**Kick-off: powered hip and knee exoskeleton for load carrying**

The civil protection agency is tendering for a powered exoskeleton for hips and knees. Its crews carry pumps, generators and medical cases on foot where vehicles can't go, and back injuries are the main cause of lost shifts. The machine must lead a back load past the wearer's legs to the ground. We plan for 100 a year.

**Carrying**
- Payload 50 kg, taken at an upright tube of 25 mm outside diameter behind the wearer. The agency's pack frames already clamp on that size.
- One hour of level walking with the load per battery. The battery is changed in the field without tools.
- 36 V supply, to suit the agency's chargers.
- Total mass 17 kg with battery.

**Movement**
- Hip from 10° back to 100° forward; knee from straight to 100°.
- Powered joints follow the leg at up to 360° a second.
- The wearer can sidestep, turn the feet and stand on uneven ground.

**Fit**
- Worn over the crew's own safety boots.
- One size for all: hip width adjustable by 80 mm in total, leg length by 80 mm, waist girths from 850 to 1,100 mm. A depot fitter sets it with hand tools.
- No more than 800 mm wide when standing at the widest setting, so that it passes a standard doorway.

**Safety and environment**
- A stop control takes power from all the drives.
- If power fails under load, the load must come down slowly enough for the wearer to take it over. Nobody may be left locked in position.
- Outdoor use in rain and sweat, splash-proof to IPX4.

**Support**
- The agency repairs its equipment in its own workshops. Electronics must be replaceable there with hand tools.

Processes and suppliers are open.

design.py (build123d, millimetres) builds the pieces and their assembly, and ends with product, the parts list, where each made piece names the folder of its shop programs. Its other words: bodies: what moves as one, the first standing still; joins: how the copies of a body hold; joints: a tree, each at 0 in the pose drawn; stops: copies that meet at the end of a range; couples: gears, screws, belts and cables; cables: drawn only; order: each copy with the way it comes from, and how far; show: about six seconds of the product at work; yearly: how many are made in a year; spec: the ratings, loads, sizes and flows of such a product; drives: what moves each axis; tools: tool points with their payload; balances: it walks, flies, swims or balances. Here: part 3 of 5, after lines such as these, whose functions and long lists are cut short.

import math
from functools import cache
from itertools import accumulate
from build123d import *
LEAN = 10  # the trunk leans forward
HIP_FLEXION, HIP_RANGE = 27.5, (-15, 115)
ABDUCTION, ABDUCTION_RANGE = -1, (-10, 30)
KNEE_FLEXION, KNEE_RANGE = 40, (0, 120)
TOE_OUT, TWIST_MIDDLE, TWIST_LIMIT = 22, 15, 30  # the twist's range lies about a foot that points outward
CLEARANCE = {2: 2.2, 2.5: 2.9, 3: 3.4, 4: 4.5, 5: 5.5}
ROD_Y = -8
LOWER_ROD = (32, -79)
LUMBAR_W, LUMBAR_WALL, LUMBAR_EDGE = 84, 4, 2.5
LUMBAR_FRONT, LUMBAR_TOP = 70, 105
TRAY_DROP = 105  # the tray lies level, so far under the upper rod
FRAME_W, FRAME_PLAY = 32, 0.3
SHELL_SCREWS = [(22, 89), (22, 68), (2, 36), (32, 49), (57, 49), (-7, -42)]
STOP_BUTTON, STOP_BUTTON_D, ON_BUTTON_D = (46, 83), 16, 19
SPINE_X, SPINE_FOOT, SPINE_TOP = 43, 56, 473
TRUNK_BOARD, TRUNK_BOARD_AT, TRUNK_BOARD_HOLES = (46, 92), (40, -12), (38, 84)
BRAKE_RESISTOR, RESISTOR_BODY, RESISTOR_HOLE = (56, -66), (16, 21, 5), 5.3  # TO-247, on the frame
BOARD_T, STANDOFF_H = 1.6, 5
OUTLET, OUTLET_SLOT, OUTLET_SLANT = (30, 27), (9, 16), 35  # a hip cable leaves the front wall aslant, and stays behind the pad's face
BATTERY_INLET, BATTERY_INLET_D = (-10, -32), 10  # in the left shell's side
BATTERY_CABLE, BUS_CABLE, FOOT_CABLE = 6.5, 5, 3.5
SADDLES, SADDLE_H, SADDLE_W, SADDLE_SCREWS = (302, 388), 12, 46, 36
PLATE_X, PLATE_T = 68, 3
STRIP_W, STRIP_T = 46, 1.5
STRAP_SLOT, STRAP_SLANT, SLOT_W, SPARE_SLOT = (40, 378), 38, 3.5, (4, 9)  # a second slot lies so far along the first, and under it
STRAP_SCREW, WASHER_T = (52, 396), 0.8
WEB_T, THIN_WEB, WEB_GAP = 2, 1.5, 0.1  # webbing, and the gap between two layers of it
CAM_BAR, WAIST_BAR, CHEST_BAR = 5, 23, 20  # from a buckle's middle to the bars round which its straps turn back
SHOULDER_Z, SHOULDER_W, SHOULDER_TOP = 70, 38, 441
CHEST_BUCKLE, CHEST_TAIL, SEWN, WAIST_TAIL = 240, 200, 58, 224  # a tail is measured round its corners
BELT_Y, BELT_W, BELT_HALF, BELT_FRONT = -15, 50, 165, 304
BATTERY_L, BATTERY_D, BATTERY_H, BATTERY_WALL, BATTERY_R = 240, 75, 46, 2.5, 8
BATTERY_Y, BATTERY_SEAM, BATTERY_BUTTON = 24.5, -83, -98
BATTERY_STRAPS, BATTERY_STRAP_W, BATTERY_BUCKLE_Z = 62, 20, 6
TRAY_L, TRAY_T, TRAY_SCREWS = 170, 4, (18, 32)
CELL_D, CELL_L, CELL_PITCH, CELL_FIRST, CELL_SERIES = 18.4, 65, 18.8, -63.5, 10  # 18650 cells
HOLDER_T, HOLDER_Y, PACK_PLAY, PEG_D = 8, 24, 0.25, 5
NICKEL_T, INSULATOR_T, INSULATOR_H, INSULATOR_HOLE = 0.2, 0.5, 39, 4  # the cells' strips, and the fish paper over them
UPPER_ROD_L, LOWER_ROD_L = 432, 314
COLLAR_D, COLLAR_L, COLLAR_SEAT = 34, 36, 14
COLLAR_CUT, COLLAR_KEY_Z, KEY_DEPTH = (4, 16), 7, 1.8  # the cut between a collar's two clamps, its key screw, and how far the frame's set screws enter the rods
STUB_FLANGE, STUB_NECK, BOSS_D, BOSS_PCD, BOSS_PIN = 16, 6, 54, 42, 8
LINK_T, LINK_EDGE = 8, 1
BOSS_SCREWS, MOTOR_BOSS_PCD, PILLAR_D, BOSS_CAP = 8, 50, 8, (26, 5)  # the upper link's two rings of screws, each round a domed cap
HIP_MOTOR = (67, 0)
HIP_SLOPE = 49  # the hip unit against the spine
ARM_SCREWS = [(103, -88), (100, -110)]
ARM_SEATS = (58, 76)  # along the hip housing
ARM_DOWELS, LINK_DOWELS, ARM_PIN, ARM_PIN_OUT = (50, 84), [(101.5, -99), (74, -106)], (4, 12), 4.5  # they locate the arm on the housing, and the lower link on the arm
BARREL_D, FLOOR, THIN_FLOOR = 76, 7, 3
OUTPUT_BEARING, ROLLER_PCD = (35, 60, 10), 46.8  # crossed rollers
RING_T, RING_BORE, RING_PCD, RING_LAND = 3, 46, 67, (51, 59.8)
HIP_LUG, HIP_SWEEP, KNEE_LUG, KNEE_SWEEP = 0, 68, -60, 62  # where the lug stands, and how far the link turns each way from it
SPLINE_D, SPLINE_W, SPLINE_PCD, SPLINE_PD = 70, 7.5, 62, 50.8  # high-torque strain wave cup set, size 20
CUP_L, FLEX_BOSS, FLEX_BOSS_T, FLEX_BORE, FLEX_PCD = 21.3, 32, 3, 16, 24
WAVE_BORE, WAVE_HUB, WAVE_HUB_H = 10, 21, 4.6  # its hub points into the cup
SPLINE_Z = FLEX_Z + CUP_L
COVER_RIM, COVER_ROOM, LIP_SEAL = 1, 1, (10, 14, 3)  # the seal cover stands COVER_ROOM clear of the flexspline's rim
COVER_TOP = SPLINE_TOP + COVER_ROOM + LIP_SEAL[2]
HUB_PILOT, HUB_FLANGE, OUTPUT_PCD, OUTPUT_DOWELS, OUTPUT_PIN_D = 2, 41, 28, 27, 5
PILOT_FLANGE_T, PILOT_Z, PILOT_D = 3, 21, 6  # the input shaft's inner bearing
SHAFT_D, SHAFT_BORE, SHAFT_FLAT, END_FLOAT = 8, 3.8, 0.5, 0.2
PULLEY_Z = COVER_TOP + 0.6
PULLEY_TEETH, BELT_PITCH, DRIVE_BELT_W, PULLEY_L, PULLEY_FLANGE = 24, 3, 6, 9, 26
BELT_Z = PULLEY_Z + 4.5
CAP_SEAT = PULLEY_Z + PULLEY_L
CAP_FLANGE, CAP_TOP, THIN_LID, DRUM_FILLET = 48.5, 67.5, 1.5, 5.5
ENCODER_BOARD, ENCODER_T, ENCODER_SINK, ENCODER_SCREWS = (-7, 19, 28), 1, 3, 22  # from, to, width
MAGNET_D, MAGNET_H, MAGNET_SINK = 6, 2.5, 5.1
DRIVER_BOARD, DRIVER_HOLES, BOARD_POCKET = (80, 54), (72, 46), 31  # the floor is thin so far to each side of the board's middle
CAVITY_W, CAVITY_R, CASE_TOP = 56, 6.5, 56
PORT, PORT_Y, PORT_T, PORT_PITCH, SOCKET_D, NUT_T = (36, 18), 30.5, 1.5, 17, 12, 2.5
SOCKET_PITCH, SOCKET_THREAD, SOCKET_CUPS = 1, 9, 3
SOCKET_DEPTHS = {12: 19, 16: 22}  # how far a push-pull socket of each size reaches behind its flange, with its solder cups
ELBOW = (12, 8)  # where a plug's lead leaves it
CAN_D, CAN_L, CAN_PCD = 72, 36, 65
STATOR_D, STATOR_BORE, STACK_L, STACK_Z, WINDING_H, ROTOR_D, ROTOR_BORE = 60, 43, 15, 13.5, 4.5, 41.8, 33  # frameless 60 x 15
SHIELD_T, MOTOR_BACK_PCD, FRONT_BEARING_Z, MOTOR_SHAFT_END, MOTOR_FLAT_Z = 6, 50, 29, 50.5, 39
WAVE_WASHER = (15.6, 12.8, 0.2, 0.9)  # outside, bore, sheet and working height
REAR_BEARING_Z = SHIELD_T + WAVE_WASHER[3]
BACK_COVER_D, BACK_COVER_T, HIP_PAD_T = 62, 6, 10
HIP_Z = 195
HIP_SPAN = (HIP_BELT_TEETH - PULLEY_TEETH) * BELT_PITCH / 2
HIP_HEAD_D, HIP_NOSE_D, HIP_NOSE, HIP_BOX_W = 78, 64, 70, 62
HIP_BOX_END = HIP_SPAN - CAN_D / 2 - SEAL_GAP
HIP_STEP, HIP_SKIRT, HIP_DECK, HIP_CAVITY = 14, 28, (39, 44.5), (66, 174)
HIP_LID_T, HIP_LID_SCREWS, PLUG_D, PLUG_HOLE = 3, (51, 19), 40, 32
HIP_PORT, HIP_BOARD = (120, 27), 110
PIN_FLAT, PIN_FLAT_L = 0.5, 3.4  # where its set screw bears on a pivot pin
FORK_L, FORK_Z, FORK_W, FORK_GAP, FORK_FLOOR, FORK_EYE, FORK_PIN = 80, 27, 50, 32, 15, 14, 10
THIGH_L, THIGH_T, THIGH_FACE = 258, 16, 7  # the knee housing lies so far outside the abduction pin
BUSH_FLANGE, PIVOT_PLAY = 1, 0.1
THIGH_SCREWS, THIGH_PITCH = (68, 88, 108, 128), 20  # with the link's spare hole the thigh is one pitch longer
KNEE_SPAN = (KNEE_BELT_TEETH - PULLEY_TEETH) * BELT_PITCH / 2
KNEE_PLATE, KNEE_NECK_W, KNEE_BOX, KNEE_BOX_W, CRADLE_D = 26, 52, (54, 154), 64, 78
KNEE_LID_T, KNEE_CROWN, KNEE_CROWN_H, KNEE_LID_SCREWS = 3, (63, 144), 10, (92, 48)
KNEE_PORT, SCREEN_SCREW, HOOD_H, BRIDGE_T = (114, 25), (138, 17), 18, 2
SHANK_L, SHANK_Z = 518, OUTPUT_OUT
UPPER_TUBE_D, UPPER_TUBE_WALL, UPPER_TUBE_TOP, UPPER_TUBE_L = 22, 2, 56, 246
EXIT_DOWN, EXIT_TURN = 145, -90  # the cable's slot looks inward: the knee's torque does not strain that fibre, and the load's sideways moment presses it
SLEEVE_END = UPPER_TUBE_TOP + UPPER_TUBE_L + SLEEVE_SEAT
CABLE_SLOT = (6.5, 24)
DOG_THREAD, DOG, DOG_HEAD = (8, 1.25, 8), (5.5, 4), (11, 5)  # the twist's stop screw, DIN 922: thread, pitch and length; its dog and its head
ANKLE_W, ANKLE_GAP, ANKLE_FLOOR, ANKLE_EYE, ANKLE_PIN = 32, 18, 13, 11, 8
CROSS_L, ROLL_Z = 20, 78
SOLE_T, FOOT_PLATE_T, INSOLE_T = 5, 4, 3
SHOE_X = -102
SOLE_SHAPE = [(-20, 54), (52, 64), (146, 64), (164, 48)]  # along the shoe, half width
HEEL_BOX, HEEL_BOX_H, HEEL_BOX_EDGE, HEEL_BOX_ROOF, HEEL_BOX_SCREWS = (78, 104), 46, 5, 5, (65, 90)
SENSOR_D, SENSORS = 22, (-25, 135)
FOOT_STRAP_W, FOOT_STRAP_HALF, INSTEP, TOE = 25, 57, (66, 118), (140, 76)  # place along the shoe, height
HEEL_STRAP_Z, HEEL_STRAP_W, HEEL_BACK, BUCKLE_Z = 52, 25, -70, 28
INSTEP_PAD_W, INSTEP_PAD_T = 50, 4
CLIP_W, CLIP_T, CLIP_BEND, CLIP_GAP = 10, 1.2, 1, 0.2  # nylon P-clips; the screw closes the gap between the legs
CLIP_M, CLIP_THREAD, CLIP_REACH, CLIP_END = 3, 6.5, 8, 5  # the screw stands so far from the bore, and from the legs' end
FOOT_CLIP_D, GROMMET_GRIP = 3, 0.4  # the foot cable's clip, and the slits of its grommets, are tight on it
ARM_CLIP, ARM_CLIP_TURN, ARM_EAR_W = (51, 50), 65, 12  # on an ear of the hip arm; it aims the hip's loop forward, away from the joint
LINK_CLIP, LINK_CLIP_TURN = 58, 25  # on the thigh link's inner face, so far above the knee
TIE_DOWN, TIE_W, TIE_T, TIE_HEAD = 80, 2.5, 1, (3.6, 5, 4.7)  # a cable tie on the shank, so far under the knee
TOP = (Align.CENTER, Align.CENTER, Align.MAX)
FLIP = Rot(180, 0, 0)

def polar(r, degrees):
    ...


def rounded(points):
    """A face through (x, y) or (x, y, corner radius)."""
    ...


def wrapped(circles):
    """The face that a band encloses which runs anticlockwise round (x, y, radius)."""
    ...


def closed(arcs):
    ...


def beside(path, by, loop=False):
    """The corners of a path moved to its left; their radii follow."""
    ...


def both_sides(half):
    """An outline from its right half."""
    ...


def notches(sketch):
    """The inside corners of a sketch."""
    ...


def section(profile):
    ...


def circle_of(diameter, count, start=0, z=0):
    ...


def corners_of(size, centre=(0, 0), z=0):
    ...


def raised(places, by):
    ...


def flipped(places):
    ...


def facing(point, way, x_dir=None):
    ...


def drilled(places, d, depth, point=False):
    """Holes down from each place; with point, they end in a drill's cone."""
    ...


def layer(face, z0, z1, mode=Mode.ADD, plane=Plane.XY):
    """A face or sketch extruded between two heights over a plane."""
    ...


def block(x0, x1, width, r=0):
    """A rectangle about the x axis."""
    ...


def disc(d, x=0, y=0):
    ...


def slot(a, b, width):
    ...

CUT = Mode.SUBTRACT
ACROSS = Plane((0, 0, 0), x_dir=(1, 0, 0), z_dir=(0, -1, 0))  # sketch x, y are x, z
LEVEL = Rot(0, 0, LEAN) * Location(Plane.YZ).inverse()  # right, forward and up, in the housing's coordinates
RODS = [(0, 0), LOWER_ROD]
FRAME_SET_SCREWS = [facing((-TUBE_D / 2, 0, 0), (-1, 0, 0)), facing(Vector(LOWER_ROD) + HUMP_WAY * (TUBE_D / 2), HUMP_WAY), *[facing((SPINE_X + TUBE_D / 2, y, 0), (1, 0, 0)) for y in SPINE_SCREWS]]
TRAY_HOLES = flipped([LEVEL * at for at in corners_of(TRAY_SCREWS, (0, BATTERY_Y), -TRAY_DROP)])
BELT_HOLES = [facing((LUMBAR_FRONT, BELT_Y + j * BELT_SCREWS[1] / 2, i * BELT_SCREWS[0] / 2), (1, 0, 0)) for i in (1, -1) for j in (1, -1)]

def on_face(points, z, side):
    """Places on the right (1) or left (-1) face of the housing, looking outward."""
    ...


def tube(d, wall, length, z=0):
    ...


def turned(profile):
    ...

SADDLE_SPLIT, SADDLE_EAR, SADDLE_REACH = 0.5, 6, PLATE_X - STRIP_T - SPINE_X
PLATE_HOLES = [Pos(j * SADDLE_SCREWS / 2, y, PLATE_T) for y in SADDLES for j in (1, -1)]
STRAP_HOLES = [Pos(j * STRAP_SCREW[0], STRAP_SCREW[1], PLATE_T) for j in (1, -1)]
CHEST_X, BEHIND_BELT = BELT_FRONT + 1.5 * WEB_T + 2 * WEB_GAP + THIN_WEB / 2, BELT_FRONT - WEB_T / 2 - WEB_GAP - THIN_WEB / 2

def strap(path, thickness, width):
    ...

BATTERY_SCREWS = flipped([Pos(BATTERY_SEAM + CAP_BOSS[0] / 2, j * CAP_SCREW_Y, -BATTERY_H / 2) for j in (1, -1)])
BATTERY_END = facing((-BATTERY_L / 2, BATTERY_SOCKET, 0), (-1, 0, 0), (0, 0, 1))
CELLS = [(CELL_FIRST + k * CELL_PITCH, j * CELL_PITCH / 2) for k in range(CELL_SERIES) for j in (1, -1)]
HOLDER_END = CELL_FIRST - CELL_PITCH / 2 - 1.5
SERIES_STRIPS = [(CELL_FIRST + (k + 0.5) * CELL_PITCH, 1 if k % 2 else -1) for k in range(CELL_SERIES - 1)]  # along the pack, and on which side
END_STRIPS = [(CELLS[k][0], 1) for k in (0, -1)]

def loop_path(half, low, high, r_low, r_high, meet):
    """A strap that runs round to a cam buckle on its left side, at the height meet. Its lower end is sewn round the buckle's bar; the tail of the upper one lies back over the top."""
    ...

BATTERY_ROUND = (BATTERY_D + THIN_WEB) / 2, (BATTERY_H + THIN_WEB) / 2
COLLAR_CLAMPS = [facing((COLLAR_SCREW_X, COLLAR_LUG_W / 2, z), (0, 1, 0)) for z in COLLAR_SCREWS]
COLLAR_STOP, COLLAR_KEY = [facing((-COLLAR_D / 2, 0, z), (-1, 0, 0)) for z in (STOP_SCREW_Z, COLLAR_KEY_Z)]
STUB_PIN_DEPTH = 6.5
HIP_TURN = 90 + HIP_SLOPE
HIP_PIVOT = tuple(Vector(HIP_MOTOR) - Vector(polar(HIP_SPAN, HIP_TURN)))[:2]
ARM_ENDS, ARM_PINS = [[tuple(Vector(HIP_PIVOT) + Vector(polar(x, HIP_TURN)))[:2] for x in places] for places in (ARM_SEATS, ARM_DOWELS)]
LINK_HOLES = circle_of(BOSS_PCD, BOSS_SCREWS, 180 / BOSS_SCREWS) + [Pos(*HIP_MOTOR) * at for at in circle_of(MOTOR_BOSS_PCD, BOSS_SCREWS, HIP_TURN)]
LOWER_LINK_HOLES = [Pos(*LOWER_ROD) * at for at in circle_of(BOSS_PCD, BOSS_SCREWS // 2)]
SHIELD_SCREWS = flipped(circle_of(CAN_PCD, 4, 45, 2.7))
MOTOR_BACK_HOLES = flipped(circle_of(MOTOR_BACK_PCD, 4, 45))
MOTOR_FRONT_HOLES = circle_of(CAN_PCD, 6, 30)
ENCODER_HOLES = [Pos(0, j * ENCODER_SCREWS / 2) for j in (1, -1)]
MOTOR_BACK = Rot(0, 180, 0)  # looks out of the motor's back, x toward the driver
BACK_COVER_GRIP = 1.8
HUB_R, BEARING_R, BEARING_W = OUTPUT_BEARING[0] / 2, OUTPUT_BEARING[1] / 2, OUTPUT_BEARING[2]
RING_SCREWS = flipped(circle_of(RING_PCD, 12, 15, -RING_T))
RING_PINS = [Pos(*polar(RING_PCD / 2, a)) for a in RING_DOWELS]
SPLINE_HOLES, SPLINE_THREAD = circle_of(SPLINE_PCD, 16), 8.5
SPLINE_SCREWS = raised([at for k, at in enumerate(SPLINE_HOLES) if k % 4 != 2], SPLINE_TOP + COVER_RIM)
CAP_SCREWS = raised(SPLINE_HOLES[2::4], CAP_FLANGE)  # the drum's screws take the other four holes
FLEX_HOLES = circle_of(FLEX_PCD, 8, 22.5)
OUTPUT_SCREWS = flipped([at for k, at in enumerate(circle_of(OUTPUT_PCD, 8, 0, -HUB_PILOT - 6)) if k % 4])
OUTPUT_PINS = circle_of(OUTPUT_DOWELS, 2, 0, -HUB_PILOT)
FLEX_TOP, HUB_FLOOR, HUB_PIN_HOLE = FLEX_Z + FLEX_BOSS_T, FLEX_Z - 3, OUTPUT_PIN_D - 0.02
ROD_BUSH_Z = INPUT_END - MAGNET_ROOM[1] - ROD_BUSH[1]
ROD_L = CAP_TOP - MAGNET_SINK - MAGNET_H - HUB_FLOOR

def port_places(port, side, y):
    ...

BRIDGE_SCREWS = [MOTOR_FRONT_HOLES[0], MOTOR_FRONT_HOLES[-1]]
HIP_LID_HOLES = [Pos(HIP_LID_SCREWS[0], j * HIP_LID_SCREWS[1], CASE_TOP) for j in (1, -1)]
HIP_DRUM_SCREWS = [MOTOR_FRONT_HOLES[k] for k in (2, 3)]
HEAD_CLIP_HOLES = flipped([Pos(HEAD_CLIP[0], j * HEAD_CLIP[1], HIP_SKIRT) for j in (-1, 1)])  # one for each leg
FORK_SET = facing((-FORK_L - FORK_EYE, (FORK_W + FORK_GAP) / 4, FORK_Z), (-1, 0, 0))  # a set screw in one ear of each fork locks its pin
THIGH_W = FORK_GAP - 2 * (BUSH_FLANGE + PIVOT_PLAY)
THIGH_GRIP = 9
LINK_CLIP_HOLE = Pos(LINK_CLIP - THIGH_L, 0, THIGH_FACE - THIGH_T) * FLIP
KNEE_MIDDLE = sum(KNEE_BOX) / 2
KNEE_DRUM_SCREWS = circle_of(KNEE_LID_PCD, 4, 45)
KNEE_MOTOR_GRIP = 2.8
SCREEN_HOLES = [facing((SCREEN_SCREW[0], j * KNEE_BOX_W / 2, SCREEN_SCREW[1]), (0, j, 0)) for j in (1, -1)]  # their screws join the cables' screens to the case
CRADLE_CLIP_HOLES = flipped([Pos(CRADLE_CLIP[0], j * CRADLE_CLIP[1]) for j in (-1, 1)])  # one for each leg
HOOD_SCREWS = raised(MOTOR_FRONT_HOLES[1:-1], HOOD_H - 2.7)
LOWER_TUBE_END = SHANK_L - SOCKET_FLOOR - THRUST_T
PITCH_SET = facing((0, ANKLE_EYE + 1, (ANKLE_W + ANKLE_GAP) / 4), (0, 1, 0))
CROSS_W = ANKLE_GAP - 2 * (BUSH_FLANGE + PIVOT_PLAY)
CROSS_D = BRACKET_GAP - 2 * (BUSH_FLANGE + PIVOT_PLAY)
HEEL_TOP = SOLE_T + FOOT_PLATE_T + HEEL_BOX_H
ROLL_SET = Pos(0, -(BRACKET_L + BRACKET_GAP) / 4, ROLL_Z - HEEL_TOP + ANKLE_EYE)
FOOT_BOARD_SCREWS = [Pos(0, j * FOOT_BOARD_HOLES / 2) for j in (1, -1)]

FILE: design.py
def shoe_outline(less=0):
    circles = [(SHOE_X, y, r - less) for y, r in SOLE_SHAPE]
    return wrapped(circles + circles[-2:0:-1])


def sole_outline():
    with BuildSketch() as outline:
        add([shoe_outline(), block(SHOE_X, HEEL_BOX[0] / 2 + 1, HEEL_BOX[1] + 2, 7)])
        fillet(notches(outline), 6)
    return outline.sketch


@cache
def make_foot_plate():
    """Flat about z = 0; turned over, it is the left one."""
    half = FOOT_PLATE_T / 2
    with BuildPart() as plate:
        layer(sole_outline(), -half, half)
        for y, _ in (INSTEP, TOE):
            for j in (1, -1):
                layer(Pos(SHOE_X + j * FOOT_STRAP_HALF, y) * block(-2.8, 2.8, FOOT_STRAP_W + 4, 2), -half, half, CUT)
        drilled(corners_of(HEEL_BOX_SCREWS, z=half), CLEARANCE[4], FOOT_PLATE_T)
        drilled(raised(FOOT_BOARD_SCREWS, half), 3, FOOT_PLATE_T)
    return plate.part


@cache
def make_sole():
    half = SOLE_T / 2
    with BuildPart() as sole:
        layer(sole_outline(), -half, half)
        for y, _ in (INSTEP, TOE):  # the straps pass under the plate
            layer(Pos(SHOE_X, y) * block(-FOOT_STRAP_HALF - 3, FOOT_STRAP_HALF + 3, FOOT_STRAP_W + 3, 1), -half, half, CUT)
        drilled(corners_of(HEEL_BOX_SCREWS, z=half), 9, SOLE_T)
        drilled(raised(FOOT_BOARD_SCREWS, half), 6, SOLE_T)
    return sole.part


SENSOR_WAYS = [((SHOE_X, SENSORS[0]), (SHOE_X + 36, -4)), ((SHOE_X, SENSORS[1]), (SHOE_X + 36, 16))]


@cache
def make_insole():
    half = INSOLE_T / 2
    with BuildPart() as insole:
        layer(shoe_outline(9), -half, half)
        for sensor, edge in SENSOR_WAYS:
            layer(disc(SENSOR_D, *sensor) + slot(sensor, edge, 4), -half, half, CUT)  # the rubber grips the sensor
        layer(block(SHOE_X + 34, 0, 44, 4), -half, half, CUT)
    return insole.part


def arch_radius(height):
    return min(45, height - BUCKLE_Z - 18)


def foot_loop(height):
    return loop_path(FOOT_STRAP_HALF, SOLE_T - THIN_WEB / 2, height, 2.5, arch_radius(height), BUCKLE_Z)


INSTEP_PATH = beside(both_sides([(FOOT_STRAP_HALF, INSTEP[1] - 50), (FOOT_STRAP_HALF, INSTEP[1], arch_radius(INSTEP[1]))]), -(THIN_WEB + INSTEP_PAD_T) / 2)
HEEL_PATH = both_sides([(FOOT_STRAP_HALF - THIN_WEB, INSTEP[0] + FOOT_STRAP_W / 2), (FOOT_STRAP_HALF - THIN_WEB, HEEL_BACK, 44)])


@cache
def make_instep_strap():
    return strap(foot_loop(INSTEP[1]), THIN_WEB, FOOT_STRAP_W)


@cache
def make_toe_strap():
    return strap(foot_loop(TOE[1]), THIN_WEB, FOOT_STRAP_W)

@cache
def make_heel_strap():
    """Elastic webbing, which follows the boot's size."""
    return strap(HEEL_PATH, THIN_WEB, HEEL_STRAP_W)


@cache
def make_instep_pad():
    return strap(INSTEP_PATH, INSTEP_PAD_T, INSTEP_PAD_W)


# ================================================================ bought parts
KEY = {2: 1.5, 2.5: 2, 3: 2.5, 4: 3, 5: 4}


def hexagon(across):
    return rounded([polar(across / math.sqrt(3), a) for a in range(0, 360, 60)])


def screw(m, length, head, key):
    """head: its outline from the shank to the axis."""
    top = head[-1][1]
    with BuildPart() as piece:
        revolve(section([(0, -length), (m / 2, -length, 0.12 * m), *head]), Axis.Z)
        layer(hexagon(key), top - 0.4 * m, top, CUT)
    return piece.part


@cache
def cap_screw(m, length):
    r = {2.5: 4.5, 3: 5.5, 4: 7, 5: 8.5}[m] / 2
    return screw(m, length, [(m / 2, 0), (r, 0), (r, m, 0.1 * m), (0, m)], KEY[m])


@cache
def button_screw(m, length):
    r, h = 0.95 * m, 0.55 * m
    return screw(m, length, [(m / 2, 0), (r, 0), (r, 0.15 * h), (0.8 * r, 0.65 * h), (0.45 * r, h), (0, h)], {2.5: 1.5, 3: 2, 4: 2.5, 5: 3}[m])


@cache
def flat_screw(m, length):
    return screw(m, length, [(m / 2, -0.62 * m), (1.12 * m, 0), (0, 0)], {3: 2, 4: 2.5}[m])


@cache
def set_screw(m, length):
    return screw(m, length, [(m / 2, 0), (0, 0)], m / 2)


@cache
def pan_screw(m, length):
    return screw(m, length, [(m / 2, 0), (m, 0), (m, 0.35 * m), (0.6 * m, 0.8 * m), (0, 0.8 * m)], 0.6 * m)


@cache
def make_dog_screw():
    """Its head is seated on the ankle fork, and its plain dog reaches through the lower tube's wall."""
    (m, pitch, length), (head, height), tip = DOG_THREAD, DOG_HEAD, -DOG_THREAD[2] - DOG[1]
    with BuildPart() as piece:
        revolve(section([(0, tip), (DOG[0] / 2, tip, 0.3), (DOG[0] / 2, -length), (m / 2, -length, 0.6 * pitch), (m / 2, 0), (head / 2, 0), (head / 2, height, 1), (0, height)]), Axis.Z)
        layer(block(-head, head, 1.2), height / 2, height, CUT)
    return piece.part


@cache
def tapping_screw(d, length):
    return turned([(0, -length), (0.1 * d, -length), (d / 2, 0.8 * d - length), (d / 2, 0), (0.95 * d, 0), (0.95 * d, 0.48 * d), (0.62 * d, 0.83 * d), (0, 0.83 * d)])


@cache
def make_brake_resistor():
    """About its screw; its leads leave toward -y."""
    width, length, height = RESISTOR_BODY
    with BuildPart() as body:
        layer(Pos(0, RESISTOR_HOLE - length / 2) * block(-width / 2, width / 2, length, 0.5), 0, height)
        drilled([Pos(0, 0, height)], 3.6, height)
    return body.part


@cache
def make_wave_washer():
    outside, bore, sheet, height = WAVE_WASHER
    rims = [Edge.make_spline([(*polar(d / 2, a), (height - sheet) / 2 * (1 + math.cos(math.radians(3 * a)))) for a in range(0, 360, 10)], periodic=True) for d in (bore, outside)]
    with BuildPart() as washer:
        extrude(Face.make_surface_from_curves(*rims), amount=sheet, dir=(0, 0, 1))
    return washer.part


@cache
def make_lip_seal():
    """Its lip points to the grease."""
    shaft, outside, width = LIP_SEAL
    return turned([(shaft / 2, 0.4), (shaft / 2 + 0.4, 0.4), (shaft / 2 + 0.9, width - 0.8), (outside / 2 - 0.6, width - 0.8), (outside / 2 - 0.6, 0), (outside / 2, 0), (outside / 2, width, 0.2),
                   (shaft / 2 + 0.4, width), (shaft / 2, 0.8)])


@cache
def dowel(d, length):
    return turned([(0, 0), (d / 2, 0, 0.3), (d / 2, length, 0.3), (0, length)])


@cache
def flatted_pin(d, length, flat_at):
    with BuildPart() as pin:
        add(dowel(d, length))
        layer(block(d / 2 - PIN_FLAT, d, d), flat_at - PIN_FLAT_L / 2, flat_at + PIN_FLAT_L / 2, CUT)
    return pin.part


@cache
def standoff(length):
    with BuildPart() as piece:
        layer(hexagon(5.5), 0, length)
        Cylinder(1.5, 6, align=TOP)
        drilled([Pos(0, 0, length)], 3, min(8, length - 0.6))
    return piece.part


BEARINGS = {"686": (6, 13, 5), "688": (8, 16, 5), "698": (8, 19, 6)}


@cache
def bearing_ring(size, outer):
    bore, outside, width = BEARINGS[size]
    land = (bore + 0.32 * (outside - bore)) / 2
    return turned([(land + 0.2, 0), (outside / 2, 0, 0.2), (outside / 2, width, 0.2), (land + 0.2, width)] if outer else [(bore / 2, 0), (land, 0), (land, width), (bore / 2, width)])


@cache
def roller_ring(outer):
    """The crossed rollers are drawn as one ridge on the inner ring."""
    p, h, c = ROLLER_PCD / 2, 2.7, BEARING_W / 2
    if outer:
        return turned([(p + 0.25, 0), (BEARING_R, 0, 0.5), (BEARING_R, BEARING_W, 0.5), (p + 0.25, BEARING_W), (p + 0.25, c + h), (p + 0.25 + h, c), (p + 0.25, c - h)])
    return turned([(HUB_R, 0, 0.5), (p - 0.25, 0), (p - 0.25, c - h), (p, c - h), (p + h, c), (p, c + h), (p - 0.25, c + h), (p - 0.25, BEARING_W), (HUB_R, BEARING_W, 0.5)])


@cache
def flanged_bush(bore, length):
    sunk = BUSH_FLANGE - length
    return turned([(bore / 2 + 0.02, sunk), (bore / 2 + 1, sunk, 0.5), (bore / 2 + 1, 0), (bore / 2 + 3.5 + (bore > 8) / 2, 0), (bore / 2 + 3.5 + (bore > 8) / 2, BUSH_FLANGE), (bore / 2 + 0.02, BUSH_FLANGE, 0.3)])


@cache
def make_circular_spline():
    with BuildPart() as ring:
        revolve(section([(0.501 * SPLINE_PD, 0), (SPLINE_D / 2, 0, 0.6), (SPLINE_D / 2, SPLINE_W, 0.6), (0.501 * SPLINE_PD, SPLINE_W)]), Axis.Z)
        drilled(raised(SPLINE_HOLES, SPLINE_W), 3.5, SPLINE_W)
    return ring.part


@cache
def make_flexspline():
    r, t, low, b = 0.4965 * SPLINE_PD, 0.012 * SPLINE_PD, -CUP_L, FLEX_BOSS / 2
    with BuildPart() as cup:
        revolve(section([(FLEX_BORE / 2, low), (b, low), (b, low + t / 2), (r - 4 * t, low + t / 2), (r - t / 2, low + 4 * t), (r - t / 2, -t), (r, 0), (r, SPLINE_W), (r - 1.5 * t, SPLINE_W),
                         (r - 1.5 * t, low + 4.5 * t), (r - 4.5 * t, low + 1.5 * t), (b, low + 1.5 * t), (b, low + FLEX_BOSS_T), (FLEX_BORE / 2, low + FLEX_BOSS_T)]), Axis.Z)
        drilled(raised(FLEX_HOLES, low + FLEX_BOSS_T), CLEARANCE[5], FLEX_BOSS_T)
    return cup.part


WAVE_SETS = [facing(Vector(*way) * (WAVE_BORE / 2) + Vector(0, 0, -WAVE_HUB_H / 2), way) for way in ((0, -1, 0), (1, 0, 0))]
PULLEY_SET = facing((SHAFT_D / 2, 0, BELT_Z - PULLEY_Z), (1, 0, 0))


@cache
def make_wave_generator():
    race, top = 0.41 * SPLINE_PD, SPLINE_W - 0.3
    with BuildPart() as plug:
        revolve(section([(WAVE_BORE / 2, -WAVE_HUB_H), (WAVE_HUB / 2, -WAVE_HUB_H), (WAVE_HUB / 2, 0), (0.475 * SPLINE_PD, 0), (0.475 * SPLINE_PD, top), (race + 1.2, top), (race + 1.2, top - 2),
                         (race - 1.2, top - 2), (race - 1.2, top), (WAVE_BORE / 2, top)]), Axis.Z)
        drilled(raised(WAVE_SETS, 6), 3, 7)
    return plug.part


@cache
def make_stator():
    with BuildPart() as stack:
        layer(disc(STATOR_D) - disc(STATOR_BORE), 0, STACK_L)
        with Locations((0, 0, STACK_L / 2)), PolarLocations(STATOR_BORE / 2, 18):
            Box(2.4, 1.2, STACK_L, mode=CUT)
    return stack.part


@cache
def make_windings():
    inner, outer = STATOR_BORE / 2 + 1.3, STATOR_D / 2 - 1.8
    with BuildPart() as coils:
        for z, way in ((0, -1), (STACK_L, 1)):
            revolve(section([(inner, z), (outer, z), (outer, z + way * WINDING_H, 1.3), (inner, z + way * WINDING_H, 1.3)]), Axis.Z)
            with Locations((0, 0, z + way * WINDING_H)), PolarLocations((inner + outer) / 2, 18, 10):
                Box(8, 0.9, 1.5 * WINDING_H, mode=CUT)
    return coils.part


@cache
def make_rotor():
    with BuildPart() as rotor:
        layer(disc(ROTOR_D) - disc(ROTOR_BORE), 0, STACK_L)
        with Locations((0, 0, STACK_L / 2)), PolarLocations(ROTOR_D / 2, 20):
            Box(4.8, 0.5, STACK_L + 4, mode=CUT)
    return rotor.part


PULLEY_R = PULLEY_TEETH * BELT_PITCH / (2 * math.pi)


@cache
def make_pulley(flanged):
    """Only the motor's has flanges: the belt is looped round that one, and slides onto the joint's from its end."""
    tip, top = PULLEY_R - 0.38, PULLEY_L - 1
    rim = [(PULLEY_FLANGE / 2, 0), (PULLEY_FLANGE / 2, 1), (tip, 1), (tip, top), (PULLEY_FLANGE / 2, top), (PULLEY_FLANGE / 2, PULLEY_L)] if flanged else [(tip, 0), (tip, top), (5.2, top), (5.2, PULLEY_L)]
    with BuildPart() as pulley:
        revolve(section([(SHAFT_D / 2, 0), *rim, (SHAFT_D / 2, PULLEY_L)]), Axis.Z)
        with Locations((0, 0, top)), PolarLocations(tip, PULLEY_TEETH):
            Box(2.5, 1.9, top - flanged, align=TOP, mode=CUT)
        drilled(raised([PULLEY_SET], 8), 3, 9)
    return pulley.part


@cache
def make_drive_belt(span):
    """The teeth show on the straight runs."""
    land, teeth = PULLEY_R - 0.38, range(2, int(span / BELT_PITCH) - 1)
    run = [(k * BELT_PITCH + u, land - h) for k in teeth for u, h in ((-1.1, 0), (-0.55, 1.1), (0.55, 1.1), (1.1, 0))]
    with BuildPart() as belt:
        layer(slot((0, 0), (span, 0), 2 * PULLEY_R + 1.6), -DRIVE_BELT_W / 2, DRIVE_BELT_W / 2)
        inside = [[Vector(0, land), Vector(-land, 0), Vector(0, -land)], *[[Vector(x, -y)] for x, y in run], [Vector(span, -land), Vector(span + land, 0), Vector(span, land)], *[[Vector(p)] for p in run[::-1]]]
        layer(closed(inside), -DRIVE_BELT_W, DRIVE_BELT_W, CUT)
    return belt.part


@cache
def make_socket(d=SOCKET_D):
    back, body = -SOCKET_DEPTHS[d], d / 2 - 0.75
    return turned([(0, back), (d / 3, back), (d / 3, back + SOCKET_CUPS), (body, back + SOCKET_CUPS), (body, -SOCKET_THREAD), (d / 2, -SOCKET_THREAD, 0.4), (d / 2, 0),
                   (d / 2 + 1.25, 0), (d / 2 + 1.25, 1.2, 0.3), (d / 3, 1.2), (d / 3, -4), (0, -4)])


@cache
def panel_nut(m, across):
    """Lies behind the panel's back at z = 0."""
    with BuildPart() as nut:
        layer(hexagon(across) - disc(m), -NUT_T, 0)
    return nut.part


@cache
def make_elbow_plug(d=SOCKET_D):
    """Its lead leaves along x."""
    with BuildPart() as plug:
        revolve(section([(0, -3), (d / 3, -3, 0.4), (d / 3, 1.2), (d / 2 + 1, 1.2), (d / 2 + 1, 13, 1), (0, 13)]), Axis.Z)
        layer(disc(8), 0, ELBOW[0], plane=Plane((0, 0, ELBOW[1]), z_dir=(1, 0, 0)))
    return plug.part


@cache
def make_socket_cap():
    return turned([(0, -3), (SOCKET_D / 3, -3, 0.4), (SOCKET_D / 3, 1.2), (6.5, 1.2), (6.5, 3, 0.8), (0, 3)])


@cache
def grommet(hole, bore, wall):
    """Its barb catches behind the wall, and its bore grips the cable."""
    r = hole / 2
    return turned([(bore / 2, -wall - 2), (r - 0.5, -wall - 2), (r + 0.6, -wall - 0.4), (r + 0.6, -wall), (r, -wall), (r, 0), (r + 1.5, 0), (r + 1.5, 1.5, 0.5), (bore / 2, 1.5)])


@cache
def make_slot_grommet():
    """Lies along x in a flat wall; the cable passes it aslant."""
    width, length = OUTLET_SLOT
    ends = (-length / 2, 0), (length / 2, 0)
    with BuildPart() as ring:
        for rim, z0, z1 in ((3, 0, 1.5), (0, -LUMBAR_WALL, 0), (1.2, -LUMBAR_WALL - 1.2, -LUMBAR_WALL)):
            layer(slot(*ends, width + rim) - slot(*ends, BUS_CABLE), z0, z1)
    return ring.part


@cache
def oval_grommet(d, wall):
    """As it lies in the cable slot of a tube about z; its slit grips the cable."""
    width, length = CABLE_SLOT
    with BuildPart() as ring:
        for rim, outside, inside in ((0, d + 1, d - 2 * wall - 1), (3, d + 2, d), (1, d - 2 * wall, d - 2 * wall - 1.6)):
            add(Solid.extrude(ACROSS * slot((0, -length / 2), (0, length / 2), width + rim), (0, -d, 0)) & tube(outside, (outside - inside) / 2, 2 * length, -length))
        layer(slot((0, -length / 2), (0, length / 2), FOOT_CABLE - GROMMET_GRIP), 0, d, CUT, ACROSS)
    return ring.part


def clip_axis(d, along=0):
    """A point on the axis of a clip's bore."""
    return -CLIP_REACH - d / 2, along, CLIP_T + d / 2


CLIP_LEGS = 2 * CLIP_T + CLIP_GAP


@cache
def p_clip(d):
    """About its screw, on the face that carries it; the cable runs along y."""
    x, _, z = clip_axis(d)
    r, bend, upper = (d + CLIP_T) / 2, CLIP_BEND + CLIP_T / 2, CLIP_LEGS - CLIP_T / 2
    fall = math.degrees(math.asin((z - upper - bend) / (r + bend)))
    knee = x + polar(r + bend, fall)[0]
    with BuildPart() as clip:
        with BuildLine(Plane.XZ) as path:
            Line((CLIP_END, CLIP_T / 2), (x, CLIP_T / 2))
            CenterArc((x, z), r, -90, -270 - fall)
            CenterArc((knee, upper + bend), bend, 180 - fall, 90 + fall)
            Line((knee, upper), (CLIP_END, upper))
        with BuildSketch(facing((CLIP_END, 0, CLIP_T / 2), (-1, 0, 0), (0, 1, 0))):
            Rectangle(CLIP_W, CLIP_T)
        sweep(path=path.line)
        drilled([Pos(0, 0, CLIP_LEGS)], CLEARANCE[CLIP_M], CLIP_LEGS)
        fillet(clip.edges().filter_by(Axis.Z).group_by(Axis.X)[-1], 0.4 * CLIP_W)
    return clip.part


TIED_Y = -(UPPER_TUBE_D + FOOT_CABLE) / 2


@cache
def make_cable_tie():
    """Drawn tight round the upper shank tube and the cable that lies on it; its head looks forward, and its tail is cut off."""
    inside, outside = [wrapped([(0, 0, UPPER_TUBE_D / 2 + t), (0, TIED_Y, FOOT_CABLE / 2 + t)]) for t in (0, TIE_T)]
    with BuildPart() as tie:
        layer(outside - inside, -TIE_W / 2, TIE_W / 2)
        with Locations((-(UPPER_TUBE_D + TIE_HEAD[0]) / 2 - 0.1, 0)):
            Box(*TIE_HEAD)
    return tie.part


@cache
def push_button(barrel, bezel, depth):
    r = barrel / 2
    return turned([(0, -depth), (r, -depth, 0.5), (r, 0), (bezel / 2, 0), (bezel / 2, 2.5, 1), (r - 2, 2.5), (r - 2, 1), (r - 2.5, 1), (r - 2.5, 2), (0, 2)])


@cache
def make_cell():
    r = CELL_D / 2
    return turned([(0, 0), (r, 0, 0.4), (r, CELL_L - 1.2, 0.4), (3.3, CELL_L - 1.2), (3.3, CELL_L), (0, CELL_L)])


@cache
def nickel_strip(columns):
    reach = (columns - 1) * CELL_PITCH / 2 + 4
    with BuildPart() as strip:
        layer(block(-reach, reach, CELL_PITCH + 8, 2), 0, NICKEL_T)
    return strip.part


@cache
def make_protection_board():
    with BuildPart() as module:
        layer(block(-29, 29, 36, 2), 0, BOARD_T)
        layer(block(-20, 20, 26, 1), BOARD_T, 6)
    return module.part


def buckle_bars(x, t, width):
    """The two bars round which webbing of thickness t turns back."""
    for j in (1, -1):
        layer(disc(2 * t, j * x, 1.5 * t), -width / 2, width / 2, plane=ACROSS)


@cache
def cam_buckle(width):
    """Along x, with the strap's middle at z = 0; the cam grips the tail at +x."""
    t, inside = THIN_WEB, width + 0.5
    with BuildPart() as buckle:
        layer(rounded([(-15, -t / 2, 1), (15, -t / 2, 1), (15, 7, 2), (-15, 7, 2)]), -inside / 2 - 1.5, inside / 2 + 1.5, plane=ACROSS)
        layer(block(-16, 16, inside), -t, 3.5 * t + 0.2, CUT)
        layer(block(6.5, 10.5, inside), 0, 8, CUT)
        layer(block(-16, -13, inside), 0, 8, CUT)
        layer(rounded([(10.5, 6), (10.5, 4.3), (14.5, 2.6), (14.5, 6)]), -inside / 2, inside / 2, plane=ACROSS)
        buckle_bars(CAM_BAR, t, inside)
    return buckle.part


@cache
def side_buckle(width, t, bar):
    """Side-release buckle, drawn shut, with a ladder lock at each end."""
    half, top, inside = bar + 8 * t + 1, 3.5 * t, width + 0.5
    with BuildPart() as buckle:
        layer(block(-half, half, width + 7, 3) - disc(24, -3, width / 2 + 10) - disc(24, -3, -width / 2 - 10), -1.5 * t, top)
        chamfer(buckle.faces().sort_by(Axis.Z)[-1].edges(), 1)
        for j in (1, -1):
            layer(block(j * (bar - 2 * t - 1), j * (half - 3), inside), -2 * t, top, CUT)
            layer(block(j * bar, j * (half + 1), inside), -2 * t, 1.5 * t + WEB_GAP, CUT)
        buckle_bars(bar, t, inside)
        layer(block(10.7, 11.3, width + 10), top - 1.5, top, CUT)
    return buckle.part


# ================================================================ frames of the links, right side first
def mirrored(at, turn_over="Y"):
    """The place of the left twin of a piece that is symmetric along its own axis turn_over."""
    plane = Plane(at)
    origin, x, z = [Vector(-v.X, v.Y, v.Z) for v in (plane.origin, plane.x_dir, plane.z_dir)]
    return facing(origin, -z if turn_over == "Z" else z, -x if turn_over == "X" else x)


def pair(at, turn_over="Y"):
    return [at, mirrored(at, turn_over)]


def way(at, *direction):
    return tuple(round(v, 6) for v in (at * Pos(*direction)).position - at.position)


def point(at, *spot):
    return tuple(round(v, 3) for v in (at * Pos(*spot)).position)


SIDEWAYS = Location(Plane.YZ) * Rot(0, 0, 90)  # x up, y to the rear, z to the right
TO_HIP = Pos(*HIP_PIVOT, HIP_Z) * Rot(0, 0, HIP_TURN)
TO_FORK = Rot(0, 0, HIP_FLEXION - HIP_SLOPE)
TO_THIGH = Pos(-FORK_L, 0, FORK_Z) * Rot(0, ABDUCTION, 0)
TO_KNEE = Pos(-THIGH_L, 0, THIGH_FACE)
TO_SHANK = Rot(0, 0, -KNEE_FLEXION)
TO_ANKLE = Pos(-SHANK_L, 0, SHANK_Z)
LEANING = Rot(-LEAN, 0, 0) * Location(Plane.YZ)
HANGING = LEANING * TO_HIP * TO_FORK * TO_THIGH * TO_KNEE * TO_SHANK * TO_ANKLE

# The ankle takes the three angles that put the sole flat on the floor.
FLAT_FOOT = HANGING.inverse() * Rot(0, 0, -TOE_OUT) * SIDEWAYS
REARWARD = way(FLAT_FOOT, 0, 1, 0)
TWIST, ANKLE_PITCH = math.degrees(math.atan2(REARWARD[2], REARWARD[1])), -math.degrees(math.asin(REARWARD[0]))
ANKLE_ROLL = -math.degrees(math.asin(way(Rot(0, 0, -ANKLE_PITCH) * Rot(-TWIST, 0, 0) * FLAT_FOOT, 1, 0, 0)[2]))
TO_ROLL = Rot(TWIST, 0, 0) * Rot(0, 0, ANKLE_PITCH) * Pos(-CROSS_L, 0, 0)
ROD_Z = ROLL_Z - (HANGING * TO_ROLL).position.Z

LUMBAR = Pos(0, ROD_Y, ROD_Z) * LEANING
HIPS = pair(LUMBAR * TO_HIP)
FORKS = pair(HIPS[0] * TO_FORK)
THIGHS = pair(FORKS[0] * TO_THIGH)
KNEES = pair(THIGHS[0] * TO_KNEE)
SHANKS = pair(KNEES[0] * TO_SHANK)
ANKLES = pair(SHANKS[0] * TO_ANKLE * Rot(TWIST, 0, 0), "Z")
CROSSES = pair(ANKLES[0] * Rot(0, 0, ANKLE_PITCH), "Z")
RIGHT_FOOT = Pos(0, 0, -ROLL_Z) * Pos((CROSSES[0] * Pos(-CROSS_L, 0, 0)).position) * Rot(0, 0, -TOE_OUT)
FEET = pair(RIGHT_FOOT)
BATTERY = LUMBAR * LEVEL * Pos(0, BATTERY_Y, -TRAY_DROP - TRAY_T - BATTERY_H / 2)
BACK_PLATE = LUMBAR * facing((PLATE_X, 0, 0), (1, 0, 0), (0, 0, -1))
WAIST = LUMBAR * facing((0, BELT_Y, 0), (0, 1, 0), (0, 0, 1))

# The four drives: right hip, left hip, right knee, left knee.
DRIVES, OUTPUTS = HIPS + KNEES, FORKS + SHANKS
SPANS, PORTS = [HIP_SPAN] * 2 + [KNEE_SPAN] * 2, [HIP_PORT] * 2 + [KNEE_PORT] * 2
MOTORS = [at * Pos(HIP_SPAN, 0, HIP_DECK[0] - CAN_L) for at in HIPS] + [at * Pos(KNEE_SPAN, 0, FLOOR) for at in KNEES]
DRIVERS = [at * Pos(x, 0, FLOOR) for at, x in zip(DRIVES, [HIP_BOARD] * 2 + [KNEE_MIDDLE] * 2)]
RINGS = [at * Rot(0, 0, lug) for at, lug in zip(DRIVES, (HIP_LUG, -HIP_LUG, KNEE_LUG, -KNEE_LUG))]
FRONT = [-1, 1, -1, 1]  # the side of each drive that looks forward
HOODS = [at * Pos(0, 0, CAN_L) * Rot(0, 0, 180) for at in MOTORS[2:]]
DRUM_TOPS = [at * Pos(0, 0, CAP_TOP) for at in DRIVES]
MOTOR_BACKS = [at * MOTOR_BACK for at in MOTORS]
END_WALLS = [motor * facing((wall - span, 0, 0), (1, 0, 0), (0, 0, 1)) for motor, span, wall in zip(MOTORS, SPANS, [HIP_BOX_END] * 2 + [KNEE_BOX[1]] * 2)]
UPPER_END, LOWER_END = UPPER_ROD_L / 2 - COLLAR_SEAT, LOWER_ROD_L / 2 - COLLAR_SEAT
COLLARS = [LUMBAR * Pos(*rod, z) * Rot(0, 0, 90) for rod, z in zip(RODS, (UPPER_END, LOWER_END))]
LINK_FACE = UPPER_END + COLLAR_L + STUB_FLANGE
BOARD_FACES = [LUMBAR * on_face([TRUNK_BOARD_AT], FRAME_W / 2 + STANDOFF_H, side)[0] for side in (1, -1)]
BATTERY_PORT = BATTERY * BATTERY_END
BUS_CLIPS = [HIPS[0] * HEAD_CLIP_HOLES[0] * Rot(0, 0, -90), HIPS[0] * Pos(ARM_CLIP[0], -ARM_CLIP[1]) * Rot(0, 0, 90 + ARM_CLIP_TURN), KNEES[0] * CRADLE_CLIP_HOLES[0] * Rot(0, 0, -90)]
FOOT_CLIP = THIGHS[0] * LINK_CLIP_HOLE * Rot(0, 0, -90 - LINK_CLIP_TURN)


def upright(down, outward):
    """Both frames of a round piece of the shank whose lower end lies so far under the knee, and whose front is turned so far outward."""
    return pair(SHANKS[0] * Pos(-down, 0, SHANK_Z) * Rot(0, 90, 0) * Rot(0, 0, -outward), "X")


UPPER_TUBES, SLEEVES, LOWER_TUBES = upright(UPPER_TUBE_TOP + UPPER_TUBE_L, EXIT_TURN), upright(SLEEVE_END, TWIST_MIDDLE), upright(LOWER_TUBE_END, TWIST_MIDDLE)


def each(frames, *places):
    """One list of places for each unit."""
    return [[frame * at for at in places or [Pos(0, 0, 0)]] for frame in frames]


def sides(places, turn_over="Y"):
    return [list(places), [mirrored(at, turn_over) for at in places]]


def at_z(z):
    return Pos(0, 0, z)


def port_face(k, side):
    return DRIVES[k] * facing((PORTS[k][0], side * PORT_Y, PORTS[k][1]), (0, side, 0), (1, 0, 0))


def ports(k, side):
    return [DRIVES[k] * at for at in port_places(PORTS[k], side, PORT_Y + PORT_T)]


def foot_arch(y):
    return Pos(SHOE_X, y) * Location(ACROSS)


def cell_face(x, side):
    return BATTERY * facing((x, side * CELL_L / 2, 0), (0, side, 0), (1, 0, 0))


PLATE_TOP = SOLE_T + FOOT_PLATE_T
BUSH_ENDS = {"thigh": [facing((0, j * THIGH_W / 2, 0), (0, j, 0)) for j in (1, -1)],
             "cross": [facing((0, 0, j * CROSS_W / 2), (0, 0, j)) for j in (1, -1)] + [facing((-CROSS_L, j * CROSS_D / 2, 0), (0, j, 0)) for j in (1, -1)]}

PLACES = {
    # trunk
    **{name: each([LUMBAR]) for name in ("Lumbar frame", "Right shell", "Left shell", "Upper rod", "Right shoulder strap", "Left shoulder strap")},
    "Lower rod": each([LUMBAR], Pos(*LOWER_ROD)),
    "Spine": each([LUMBAR], facing((SPINE_X, SPINE_FOOT, 0), (0, 1, 0))),
    "Spine plug": each([LUMBAR], facing((SPINE_X, SPINE_TOP, 0), (0, 1, 0))),
    "Frame set screw": each([LUMBAR], *raised(FRAME_SET_SCREWS[:2], 8 - KEY_DEPTH), *raised(FRAME_SET_SCREWS[2:], 8)),
    "Shell standoff": [[LUMBAR * at for at in on_face(SHELL_SCREWS, FRAME_W / 2, side)] for side in (1, -1)],
    "Shell screw": [[LUMBAR * at for at in on_face(SHELL_SCREWS, LUMBAR_W / 2, side)] for side in (1, -1)],
    "Trunk standoff": each(BOARD_FACES, *corners_of(TRUNK_BOARD_HOLES, z=-STANDOFF_H)),
    "Trunk board screw": each(BOARD_FACES, *corners_of(TRUNK_BOARD_HOLES, z=BOARD_T)),
    "Power board": each(BOARD_FACES[:1]),
    "Main board": each(BOARD_FACES[1:]),
    "Stop button": each([LUMBAR], Pos(*STOP_BUTTON, LUMBAR_W / 2)),
    "Stop button nut": each([LUMBAR], Pos(*STOP_BUTTON, LUMBAR_W / 2 - LUMBAR_WALL)),
    "Brake resistor": each([LUMBAR], Pos(*BRAKE_RESISTOR, FRAME_W / 2)),
    "Resistor screw": each([LUMBAR], Pos(*BRAKE_RESISTOR, FRAME_W / 2 + RESISTOR_BODY[2])),
    "Trunk grommet": [[LUMBAR * facing((LUMBAR_FRONT, OUTLET[0], side * OUTLET[1]), (1, 0, 0), (0, 1, 0))] for side in (1, -1)],
    "Battery grommet": each([LUMBAR], *on_face([BATTERY_INLET], LUMBAR_W / 2, -1)),
    **{name: each([LUMBAR], *[facing((SPINE_X, y, 0), (0, 1, 0), (1, 0, 0)) for y in SADDLES]) for name in ("Spine saddle", "Saddle cap")},
    "Saddle screw": each([LUMBAR], *[facing((SPINE_X - SADDLE_EAR, y, j * SADDLE_SCREWS / 2), (-1, 0, 0)) for y in SADDLES for j in (1, -1)]),
    "Back plate": each([BACK_PLATE]),
    "Back strip": each([BACK_PLATE], at_z(-STRIP_T)),
    "Back plate screw": each([BACK_PLATE], *PLATE_HOLES),
    "Back pad": each([BACK_PLATE], at_z(PLATE_T)),
    "Strap bar": each([BACK_PLATE], *[at * at_z(THIN_WEB) * Rot(0, 0, -j * STRAP_SLANT) for at, j in zip(STRAP_HOLES, (1, -1))]),
    "Strap washer": each([BACK_PLATE], *flipped(raised(STRAP_HOLES, -PLATE_T - THIN_WEB))),
    "Strap screw": each([BACK_PLATE], *flipped(raised(STRAP_HOLES, -PLATE_T - THIN_WEB - WASHER_T))),
    "Chest strap": each([LUMBAR], at_z(SHOULDER_Z), at_z(-SHOULDER_Z)),
    "Chest buckle": each([LUMBAR], *[facing((CHEST_X, CHEST_BUCKLE, j * SHOULDER_Z), (1, 0, 0), (0, 1, 0)) for j in (1, -1)]),
    "Waist belt": each([WAIST]),
    "Waist pad": each([WAIST]),
    "Waist buckle": each([WAIST], facing((0, BELT_FRONT, 0), (0, 1, 0), (1, 0, 0))),
    "Belt plate": each([WAIST], facing((0, LUMBAR_FRONT + WEB_T, 0), (0, 1, 0), (1, 0, 0))),
    "Belt screw": each([LUMBAR], *raised(BELT_HOLES, WEB_T + BRIDGE_T)),
    # battery
    "Battery tray": each([BATTERY], at_z(BATTERY_H / 2 + TRAY_T) * FLIP),
    "Tray screw": each([LUMBAR], *raised(TRAY_HOLES, TRAY_T)),
    "Battery case": each([BATTERY]),
    "Battery cap": each([BATTERY]),
    "Battery screw": each([BATTERY], *BATTERY_SCREWS),
    "Cell": each([BATTERY], *[facing((x, 0, z), (0, 1 if k // 2 % 2 else -1, 0)) * at_z(-CELL_L / 2) for k, (x, z) in enumerate(CELLS)]),
    "Cell holder": each([BATTERY * Location(ACROSS)], at_z(HOLDER_Y), at_z(-HOLDER_Y)),
    "Series strip": [[cell_face(*strip) for strip in SERIES_STRIPS]],
    "End strip": [[cell_face(*strip) for strip in END_STRIPS]],

    "Cell insulator": [[cell_face(0, side) * at_z(NICKEL_T) for side in (-1, 1)]],
    "Protection board": each([BATTERY], facing((HOLDER_END, 0, 0), (-1, 0, 0), (0, 1, 0))),
    "On button": each([BATTERY], facing((BATTERY_BUTTON, -BATTERY_D / 2, 0), (0, -1, 0))),
    "On button nut": each([BATTERY], facing((BATTERY_BUTTON, BATTERY_WALL - BATTERY_D / 2, 0), (0, -1, 0), (0, 0, 1))),
    "Battery socket": each([BATTERY_PORT]),
    "Battery socket nut": each([BATTERY_PORT], at_z(-BATTERY_WALL)),
    "Battery plug": each([BATTERY_PORT]),
    "Battery strap": each([BATTERY], *[Location(Plane.YZ.offset(j * BATTERY_STRAPS)) for j in (1, -1)]),
    "Battery buckle": each([BATTERY], *[facing((j * BATTERY_STRAPS, -BATTERY_ROUND[0], BATTERY_BUCKLE_Z), (0, -1, 0), (0, 0, 1)) for j in (1, -1)]),
    # rod ends and carriers
    "Rod collar": sides(COLLARS),
    "Collar screw": [[collar * at for collar in both for at in COLLAR_CLAMPS] for both in sides(COLLARS)],
    "Collar key screw": sides([collar * COLLAR_KEY for collar in COLLARS]),
    "Width stop screw": sides([collar * COLLAR_STOP * at_z(-1) for collar in COLLARS]),
    "Rod stub": sides(raised(COLLARS, COLLAR_L)),
    "Stub pin": sides([COLLARS[0] * at_z(COLLAR_L + STUB_FLANGE - STUB_PIN_DEPTH)]),
    "Link pin": sides([COLLARS[1] * at_z(COLLAR_L + STUB_FLANGE - STUB_PIN_DEPTH), LUMBAR * Pos(*HIP_MOTOR, LINK_FACE - HIP_LID_T + 0.5)]),
    "Upper link": sides([LUMBAR * at_z(LINK_FACE + LINK_T / 2)], "Z"),
    "Upper stub screw": sides([LUMBAR * at for at in raised(LINK_HOLES[:BOSS_SCREWS], LINK_FACE + LINK_T)]),
    "Upper link screw": sides([LUMBAR * at for at in raised(LINK_HOLES[BOSS_SCREWS:], LINK_FACE + LINK_T)]),
    "Boss cap": sides([LUMBAR * Pos(*boss, LINK_FACE + LINK_T) for boss in (RODS[0], HIP_MOTOR)]),
    "Lower link": sides([LUMBAR * at_z(HIP_Z + LINK_T / 2)], "Z"),
    "Lower stub screw": sides([LUMBAR * at for at in flipped(raised(LOWER_LINK_HOLES, HIP_Z - STUB_FLANGE + STUB_NECK))]),
    "Lower link screw": sides([LUMBAR * Pos(*p, HIP_Z + LINK_T) for p in ARM_SCREWS]),
    "Hip arm": sides([LUMBAR * at_z(HIP_Z - LINK_T / 2)], "Z"),
    "Arm pin": sides([LUMBAR * Pos(*p, HIP_Z + ARM_PIN_OUT - ARM_PIN[1]) for p in ARM_PINS + LINK_DOWELS]),
    "Hip arm screw": each(HIPS, *[Pos(x, 0, -LINK_T) * FLIP for x in ARM_SEATS]),
    # motors
    **{name: each(MOTORS) for name in ("Motor can", "Motor shield", "Rotor shaft")},
    **{name: each(MOTORS, at_z(STACK_Z)) for name in ("Stator", "Windings", "Rotor")},
    **{f"Front bearing {ring} ring": each(MOTORS, at_z(FRONT_BEARING_Z)) for ring in ("outer", "inner")},
    **{f"Rear bearing {ring} ring": each(MOTORS, at_z(REAR_BEARING_Z)) for ring in ("outer", "inner")},
    "Wave washer": each(MOTORS, at_z(SHIELD_T)),
    "Shield screw": each(MOTORS, *SHIELD_SCREWS),
    "Rotor magnet": each(MOTORS, at_z(MAGNET_SINK)),
    "Encoder board": each(MOTOR_BACKS + DRUM_TOPS, at_z(ENCODER_T - ENCODER_SINK) * FLIP),
    "Encoder screw": each(MOTOR_BACKS + DRUM_TOPS, *raised(ENCODER_HOLES, ENCODER_T - ENCODER_SINK)),
    "Lead seal": each(END_WALLS),
    "Motor pulley": each([at * Pos(x, 0) for at, x in zip(DRIVES, SPANS)], at_z(PULLEY_Z)),
    "Joint pulley": each(DRIVES, at_z(PULLEY_Z)),
    "Pulley screw": each([at * Pos(x, 0) for at, x in zip(DRIVES, SPANS)] + DRIVES, at_z(PULLEY_Z) * PULLEY_SET * at_z(5 - SHAFT_FLAT)),
    # joints
    **{name: each(DRIVES) for name in ("Output bearing outer ring", "Output bearing inner ring", "Input shaft", "Seal cover")},
    "Bearing ring": each(RINGS),
    "Ring pin": each(RINGS, *raised(RING_PINS, -RING_T)),
    **{name: each(OUTPUTS) for name in ("Output hub", "Pilot hub")},
    **{name: each(frames, at_z(SPLINE_Z)) for name, frames in (("Circular spline", DRIVES), ("Flexspline", OUTPUTS), ("Wave generator", DRIVES))},
    **{f"Pilot bearing {ring} ring": each(DRIVES, at_z(PILOT_Z)) for ring in ("outer", "inner")},
    **{f"Drum bearing {ring} ring": each(DRIVES, at_z(CAP_SEAT)) for ring in ("outer", "inner")},
    "Ring screw": each(RINGS, *RING_SCREWS),
    "Spline screw": each(DRIVES, *SPLINE_SCREWS),
    "Flexspline screw": each(OUTPUTS, *raised(FLEX_HOLES, FLEX_TOP + PILOT_FLANGE_T)),
    "Wave screw": each(DRIVES, *[at_z(SPLINE_Z) * at * at_z(5 - flat) for at, flat in zip(WAVE_SETS, (0, SHAFT_FLAT))]),
    "Lip seal": each(DRIVES, at_z(COVER_TOP - LIP_SEAL[2])),
    "Rod bush": each(DRIVES, at_z(ROD_BUSH_Z)),
    "Encoder rod": each(OUTPUTS, at_z(HUB_FLOOR)),
    **{name: each(OUTPUTS, at_z(HUB_FLOOR + ROD_L)) for name in ("Magnet cup", "Rod magnet")},
    "Drum screw": each(DRIVES, *CAP_SCREWS),
    "Output pin": each(OUTPUTS, *raised(OUTPUT_PINS, -OUTPUT_PIN_D)),
    "Output screw": each(OUTPUTS, *OUTPUT_SCREWS),
    "Driver standoff": each(DRIVERS, *corners_of(DRIVER_HOLES)),
    "Driver board": each(DRIVERS, at_z(STANDOFF_H)),
    "Driver screw": each(DRIVERS, *corners_of(DRIVER_HOLES, z=STANDOFF_H + BOARD_T)),
    "Port plate": [[port_face(k, FRONT[k])] for k in range(4)] + [[port_face(k, -FRONT[k])] for k in (2, 3)],
    "Socket": [ports(k, FRONT[k]) for k in range(4)],
    "Service socket": [ports(k, -FRONT[k]) for k in (2, 3)],
    "Socket nut": [raised(ports(k, side * FRONT[k]), CAVITY_W / 2 - PORT_Y - PORT_T) for side, units in ((1, range(4)), (-1, (2, 3))) for k in units],
    "Plug": [ports(k, FRONT[k]) for k in range(4)],
    "Bridge plate": each(DRUM_TOPS[:2], at_z(THIN_LID)) + each(HOODS, at_z(HOOD_H)),
    # hips
    **{name: each(HIPS) for name in ("Hip housing", "Hip lid", "Hip drum")},
    "Hip belt": each(HIPS, at_z(BELT_Z)),
    "Hip motor screw": each(HIPS, *[Pos(HIP_SPAN, 0, HIP_DECK[1]) * at for at in MOTOR_FRONT_HOLES]),
    "Hip lid screw": each(HIPS, *raised(HIP_LID_HOLES, HIP_LID_T)),
    "Belt plug": each(HIPS, Pos(HIP_NOSE, 0, CASE_TOP + HIP_LID_T)),
    "Hip drum lid": each(DRUM_TOPS[:2]),
    "Hip drum lid screw": each(DRUM_TOPS[:2], *raised(HIP_DRUM_SCREWS, THIN_LID)),
    "Hip bridge screw": each(DRUM_TOPS[:2], *raised(BRIDGE_SCREWS, THIN_LID + BRIDGE_T)),
    "Blank plate": [[port_face(k, -FRONT[k])] for k in (0, 1)],
    "Motor back cover": each(MOTOR_BACKS[:2]),
    "Back cover screw": each(MOTOR_BACKS[:2], *circle_of(MOTOR_BACK_PCD, 4, 45, BACK_COVER_GRIP)),
    "Hip pad": each(MOTOR_BACKS[:2], at_z(BACK_COVER_T)),
    "Hip fork": each(FORKS),
    "Abduction pin": each(FORKS, facing((-FORK_L, -FORK_W / 2, FORK_Z), (0, 1, 0), (-1, 0, 0))),
    "Pin screw": (each(FORKS, FORK_SET * at_z(5 + FORK_PIN / 2 - PIN_FLAT - FORK_EYE)) + each(ANKLES, PITCH_SET * at_z(4 + ANKLE_PIN / 2 - PIN_FLAT - ANKLE_EYE))
                  + each(FEET, at_z(HEEL_TOP) * ROLL_SET * at_z(5 + ANKLE_PIN / 2 - PIN_FLAT - ANKLE_EYE))),
    # thighs and knees
    "Thigh link": each(THIGHS),
    "Thigh bush": each(THIGHS, *BUSH_ENDS["thigh"]),
    "Thigh screw": each(KNEES, *[Pos(x, 0, -THIGH_GRIP) * FLIP for x in THIGH_SCREWS]),
    **{name: each(KNEES) for name in ("Knee housing", "Knee lid", "Knee drum")},
    "Knee belt": each(KNEES, at_z(BELT_Z)),
    "Knee motor screw": each(MOTORS[2:], *raised(MOTOR_BACK_HOLES, KNEE_MOTOR_GRIP)),
    "Knee lid screw": each(KNEES, *corners_of(KNEE_LID_SCREWS, (KNEE_MIDDLE, 0), CASE_TOP + KNEE_LID_T)),
    "Screen screw": each(KNEES, *SCREEN_HOLES),
    "Knee drum lid": each(DRUM_TOPS[2:]),
    "Knee drum lid screw": each(DRUM_TOPS[2:], *raised(KNEE_DRUM_SCREWS, THIN_LID)),
    "Motor hood": each(HOODS),
    "Hood screw": each(HOODS, *HOOD_SCREWS),
    "Knee bridge screw": each(HOODS, *raised(BRIDGE_SCREWS, HOOD_H + BRIDGE_T)),
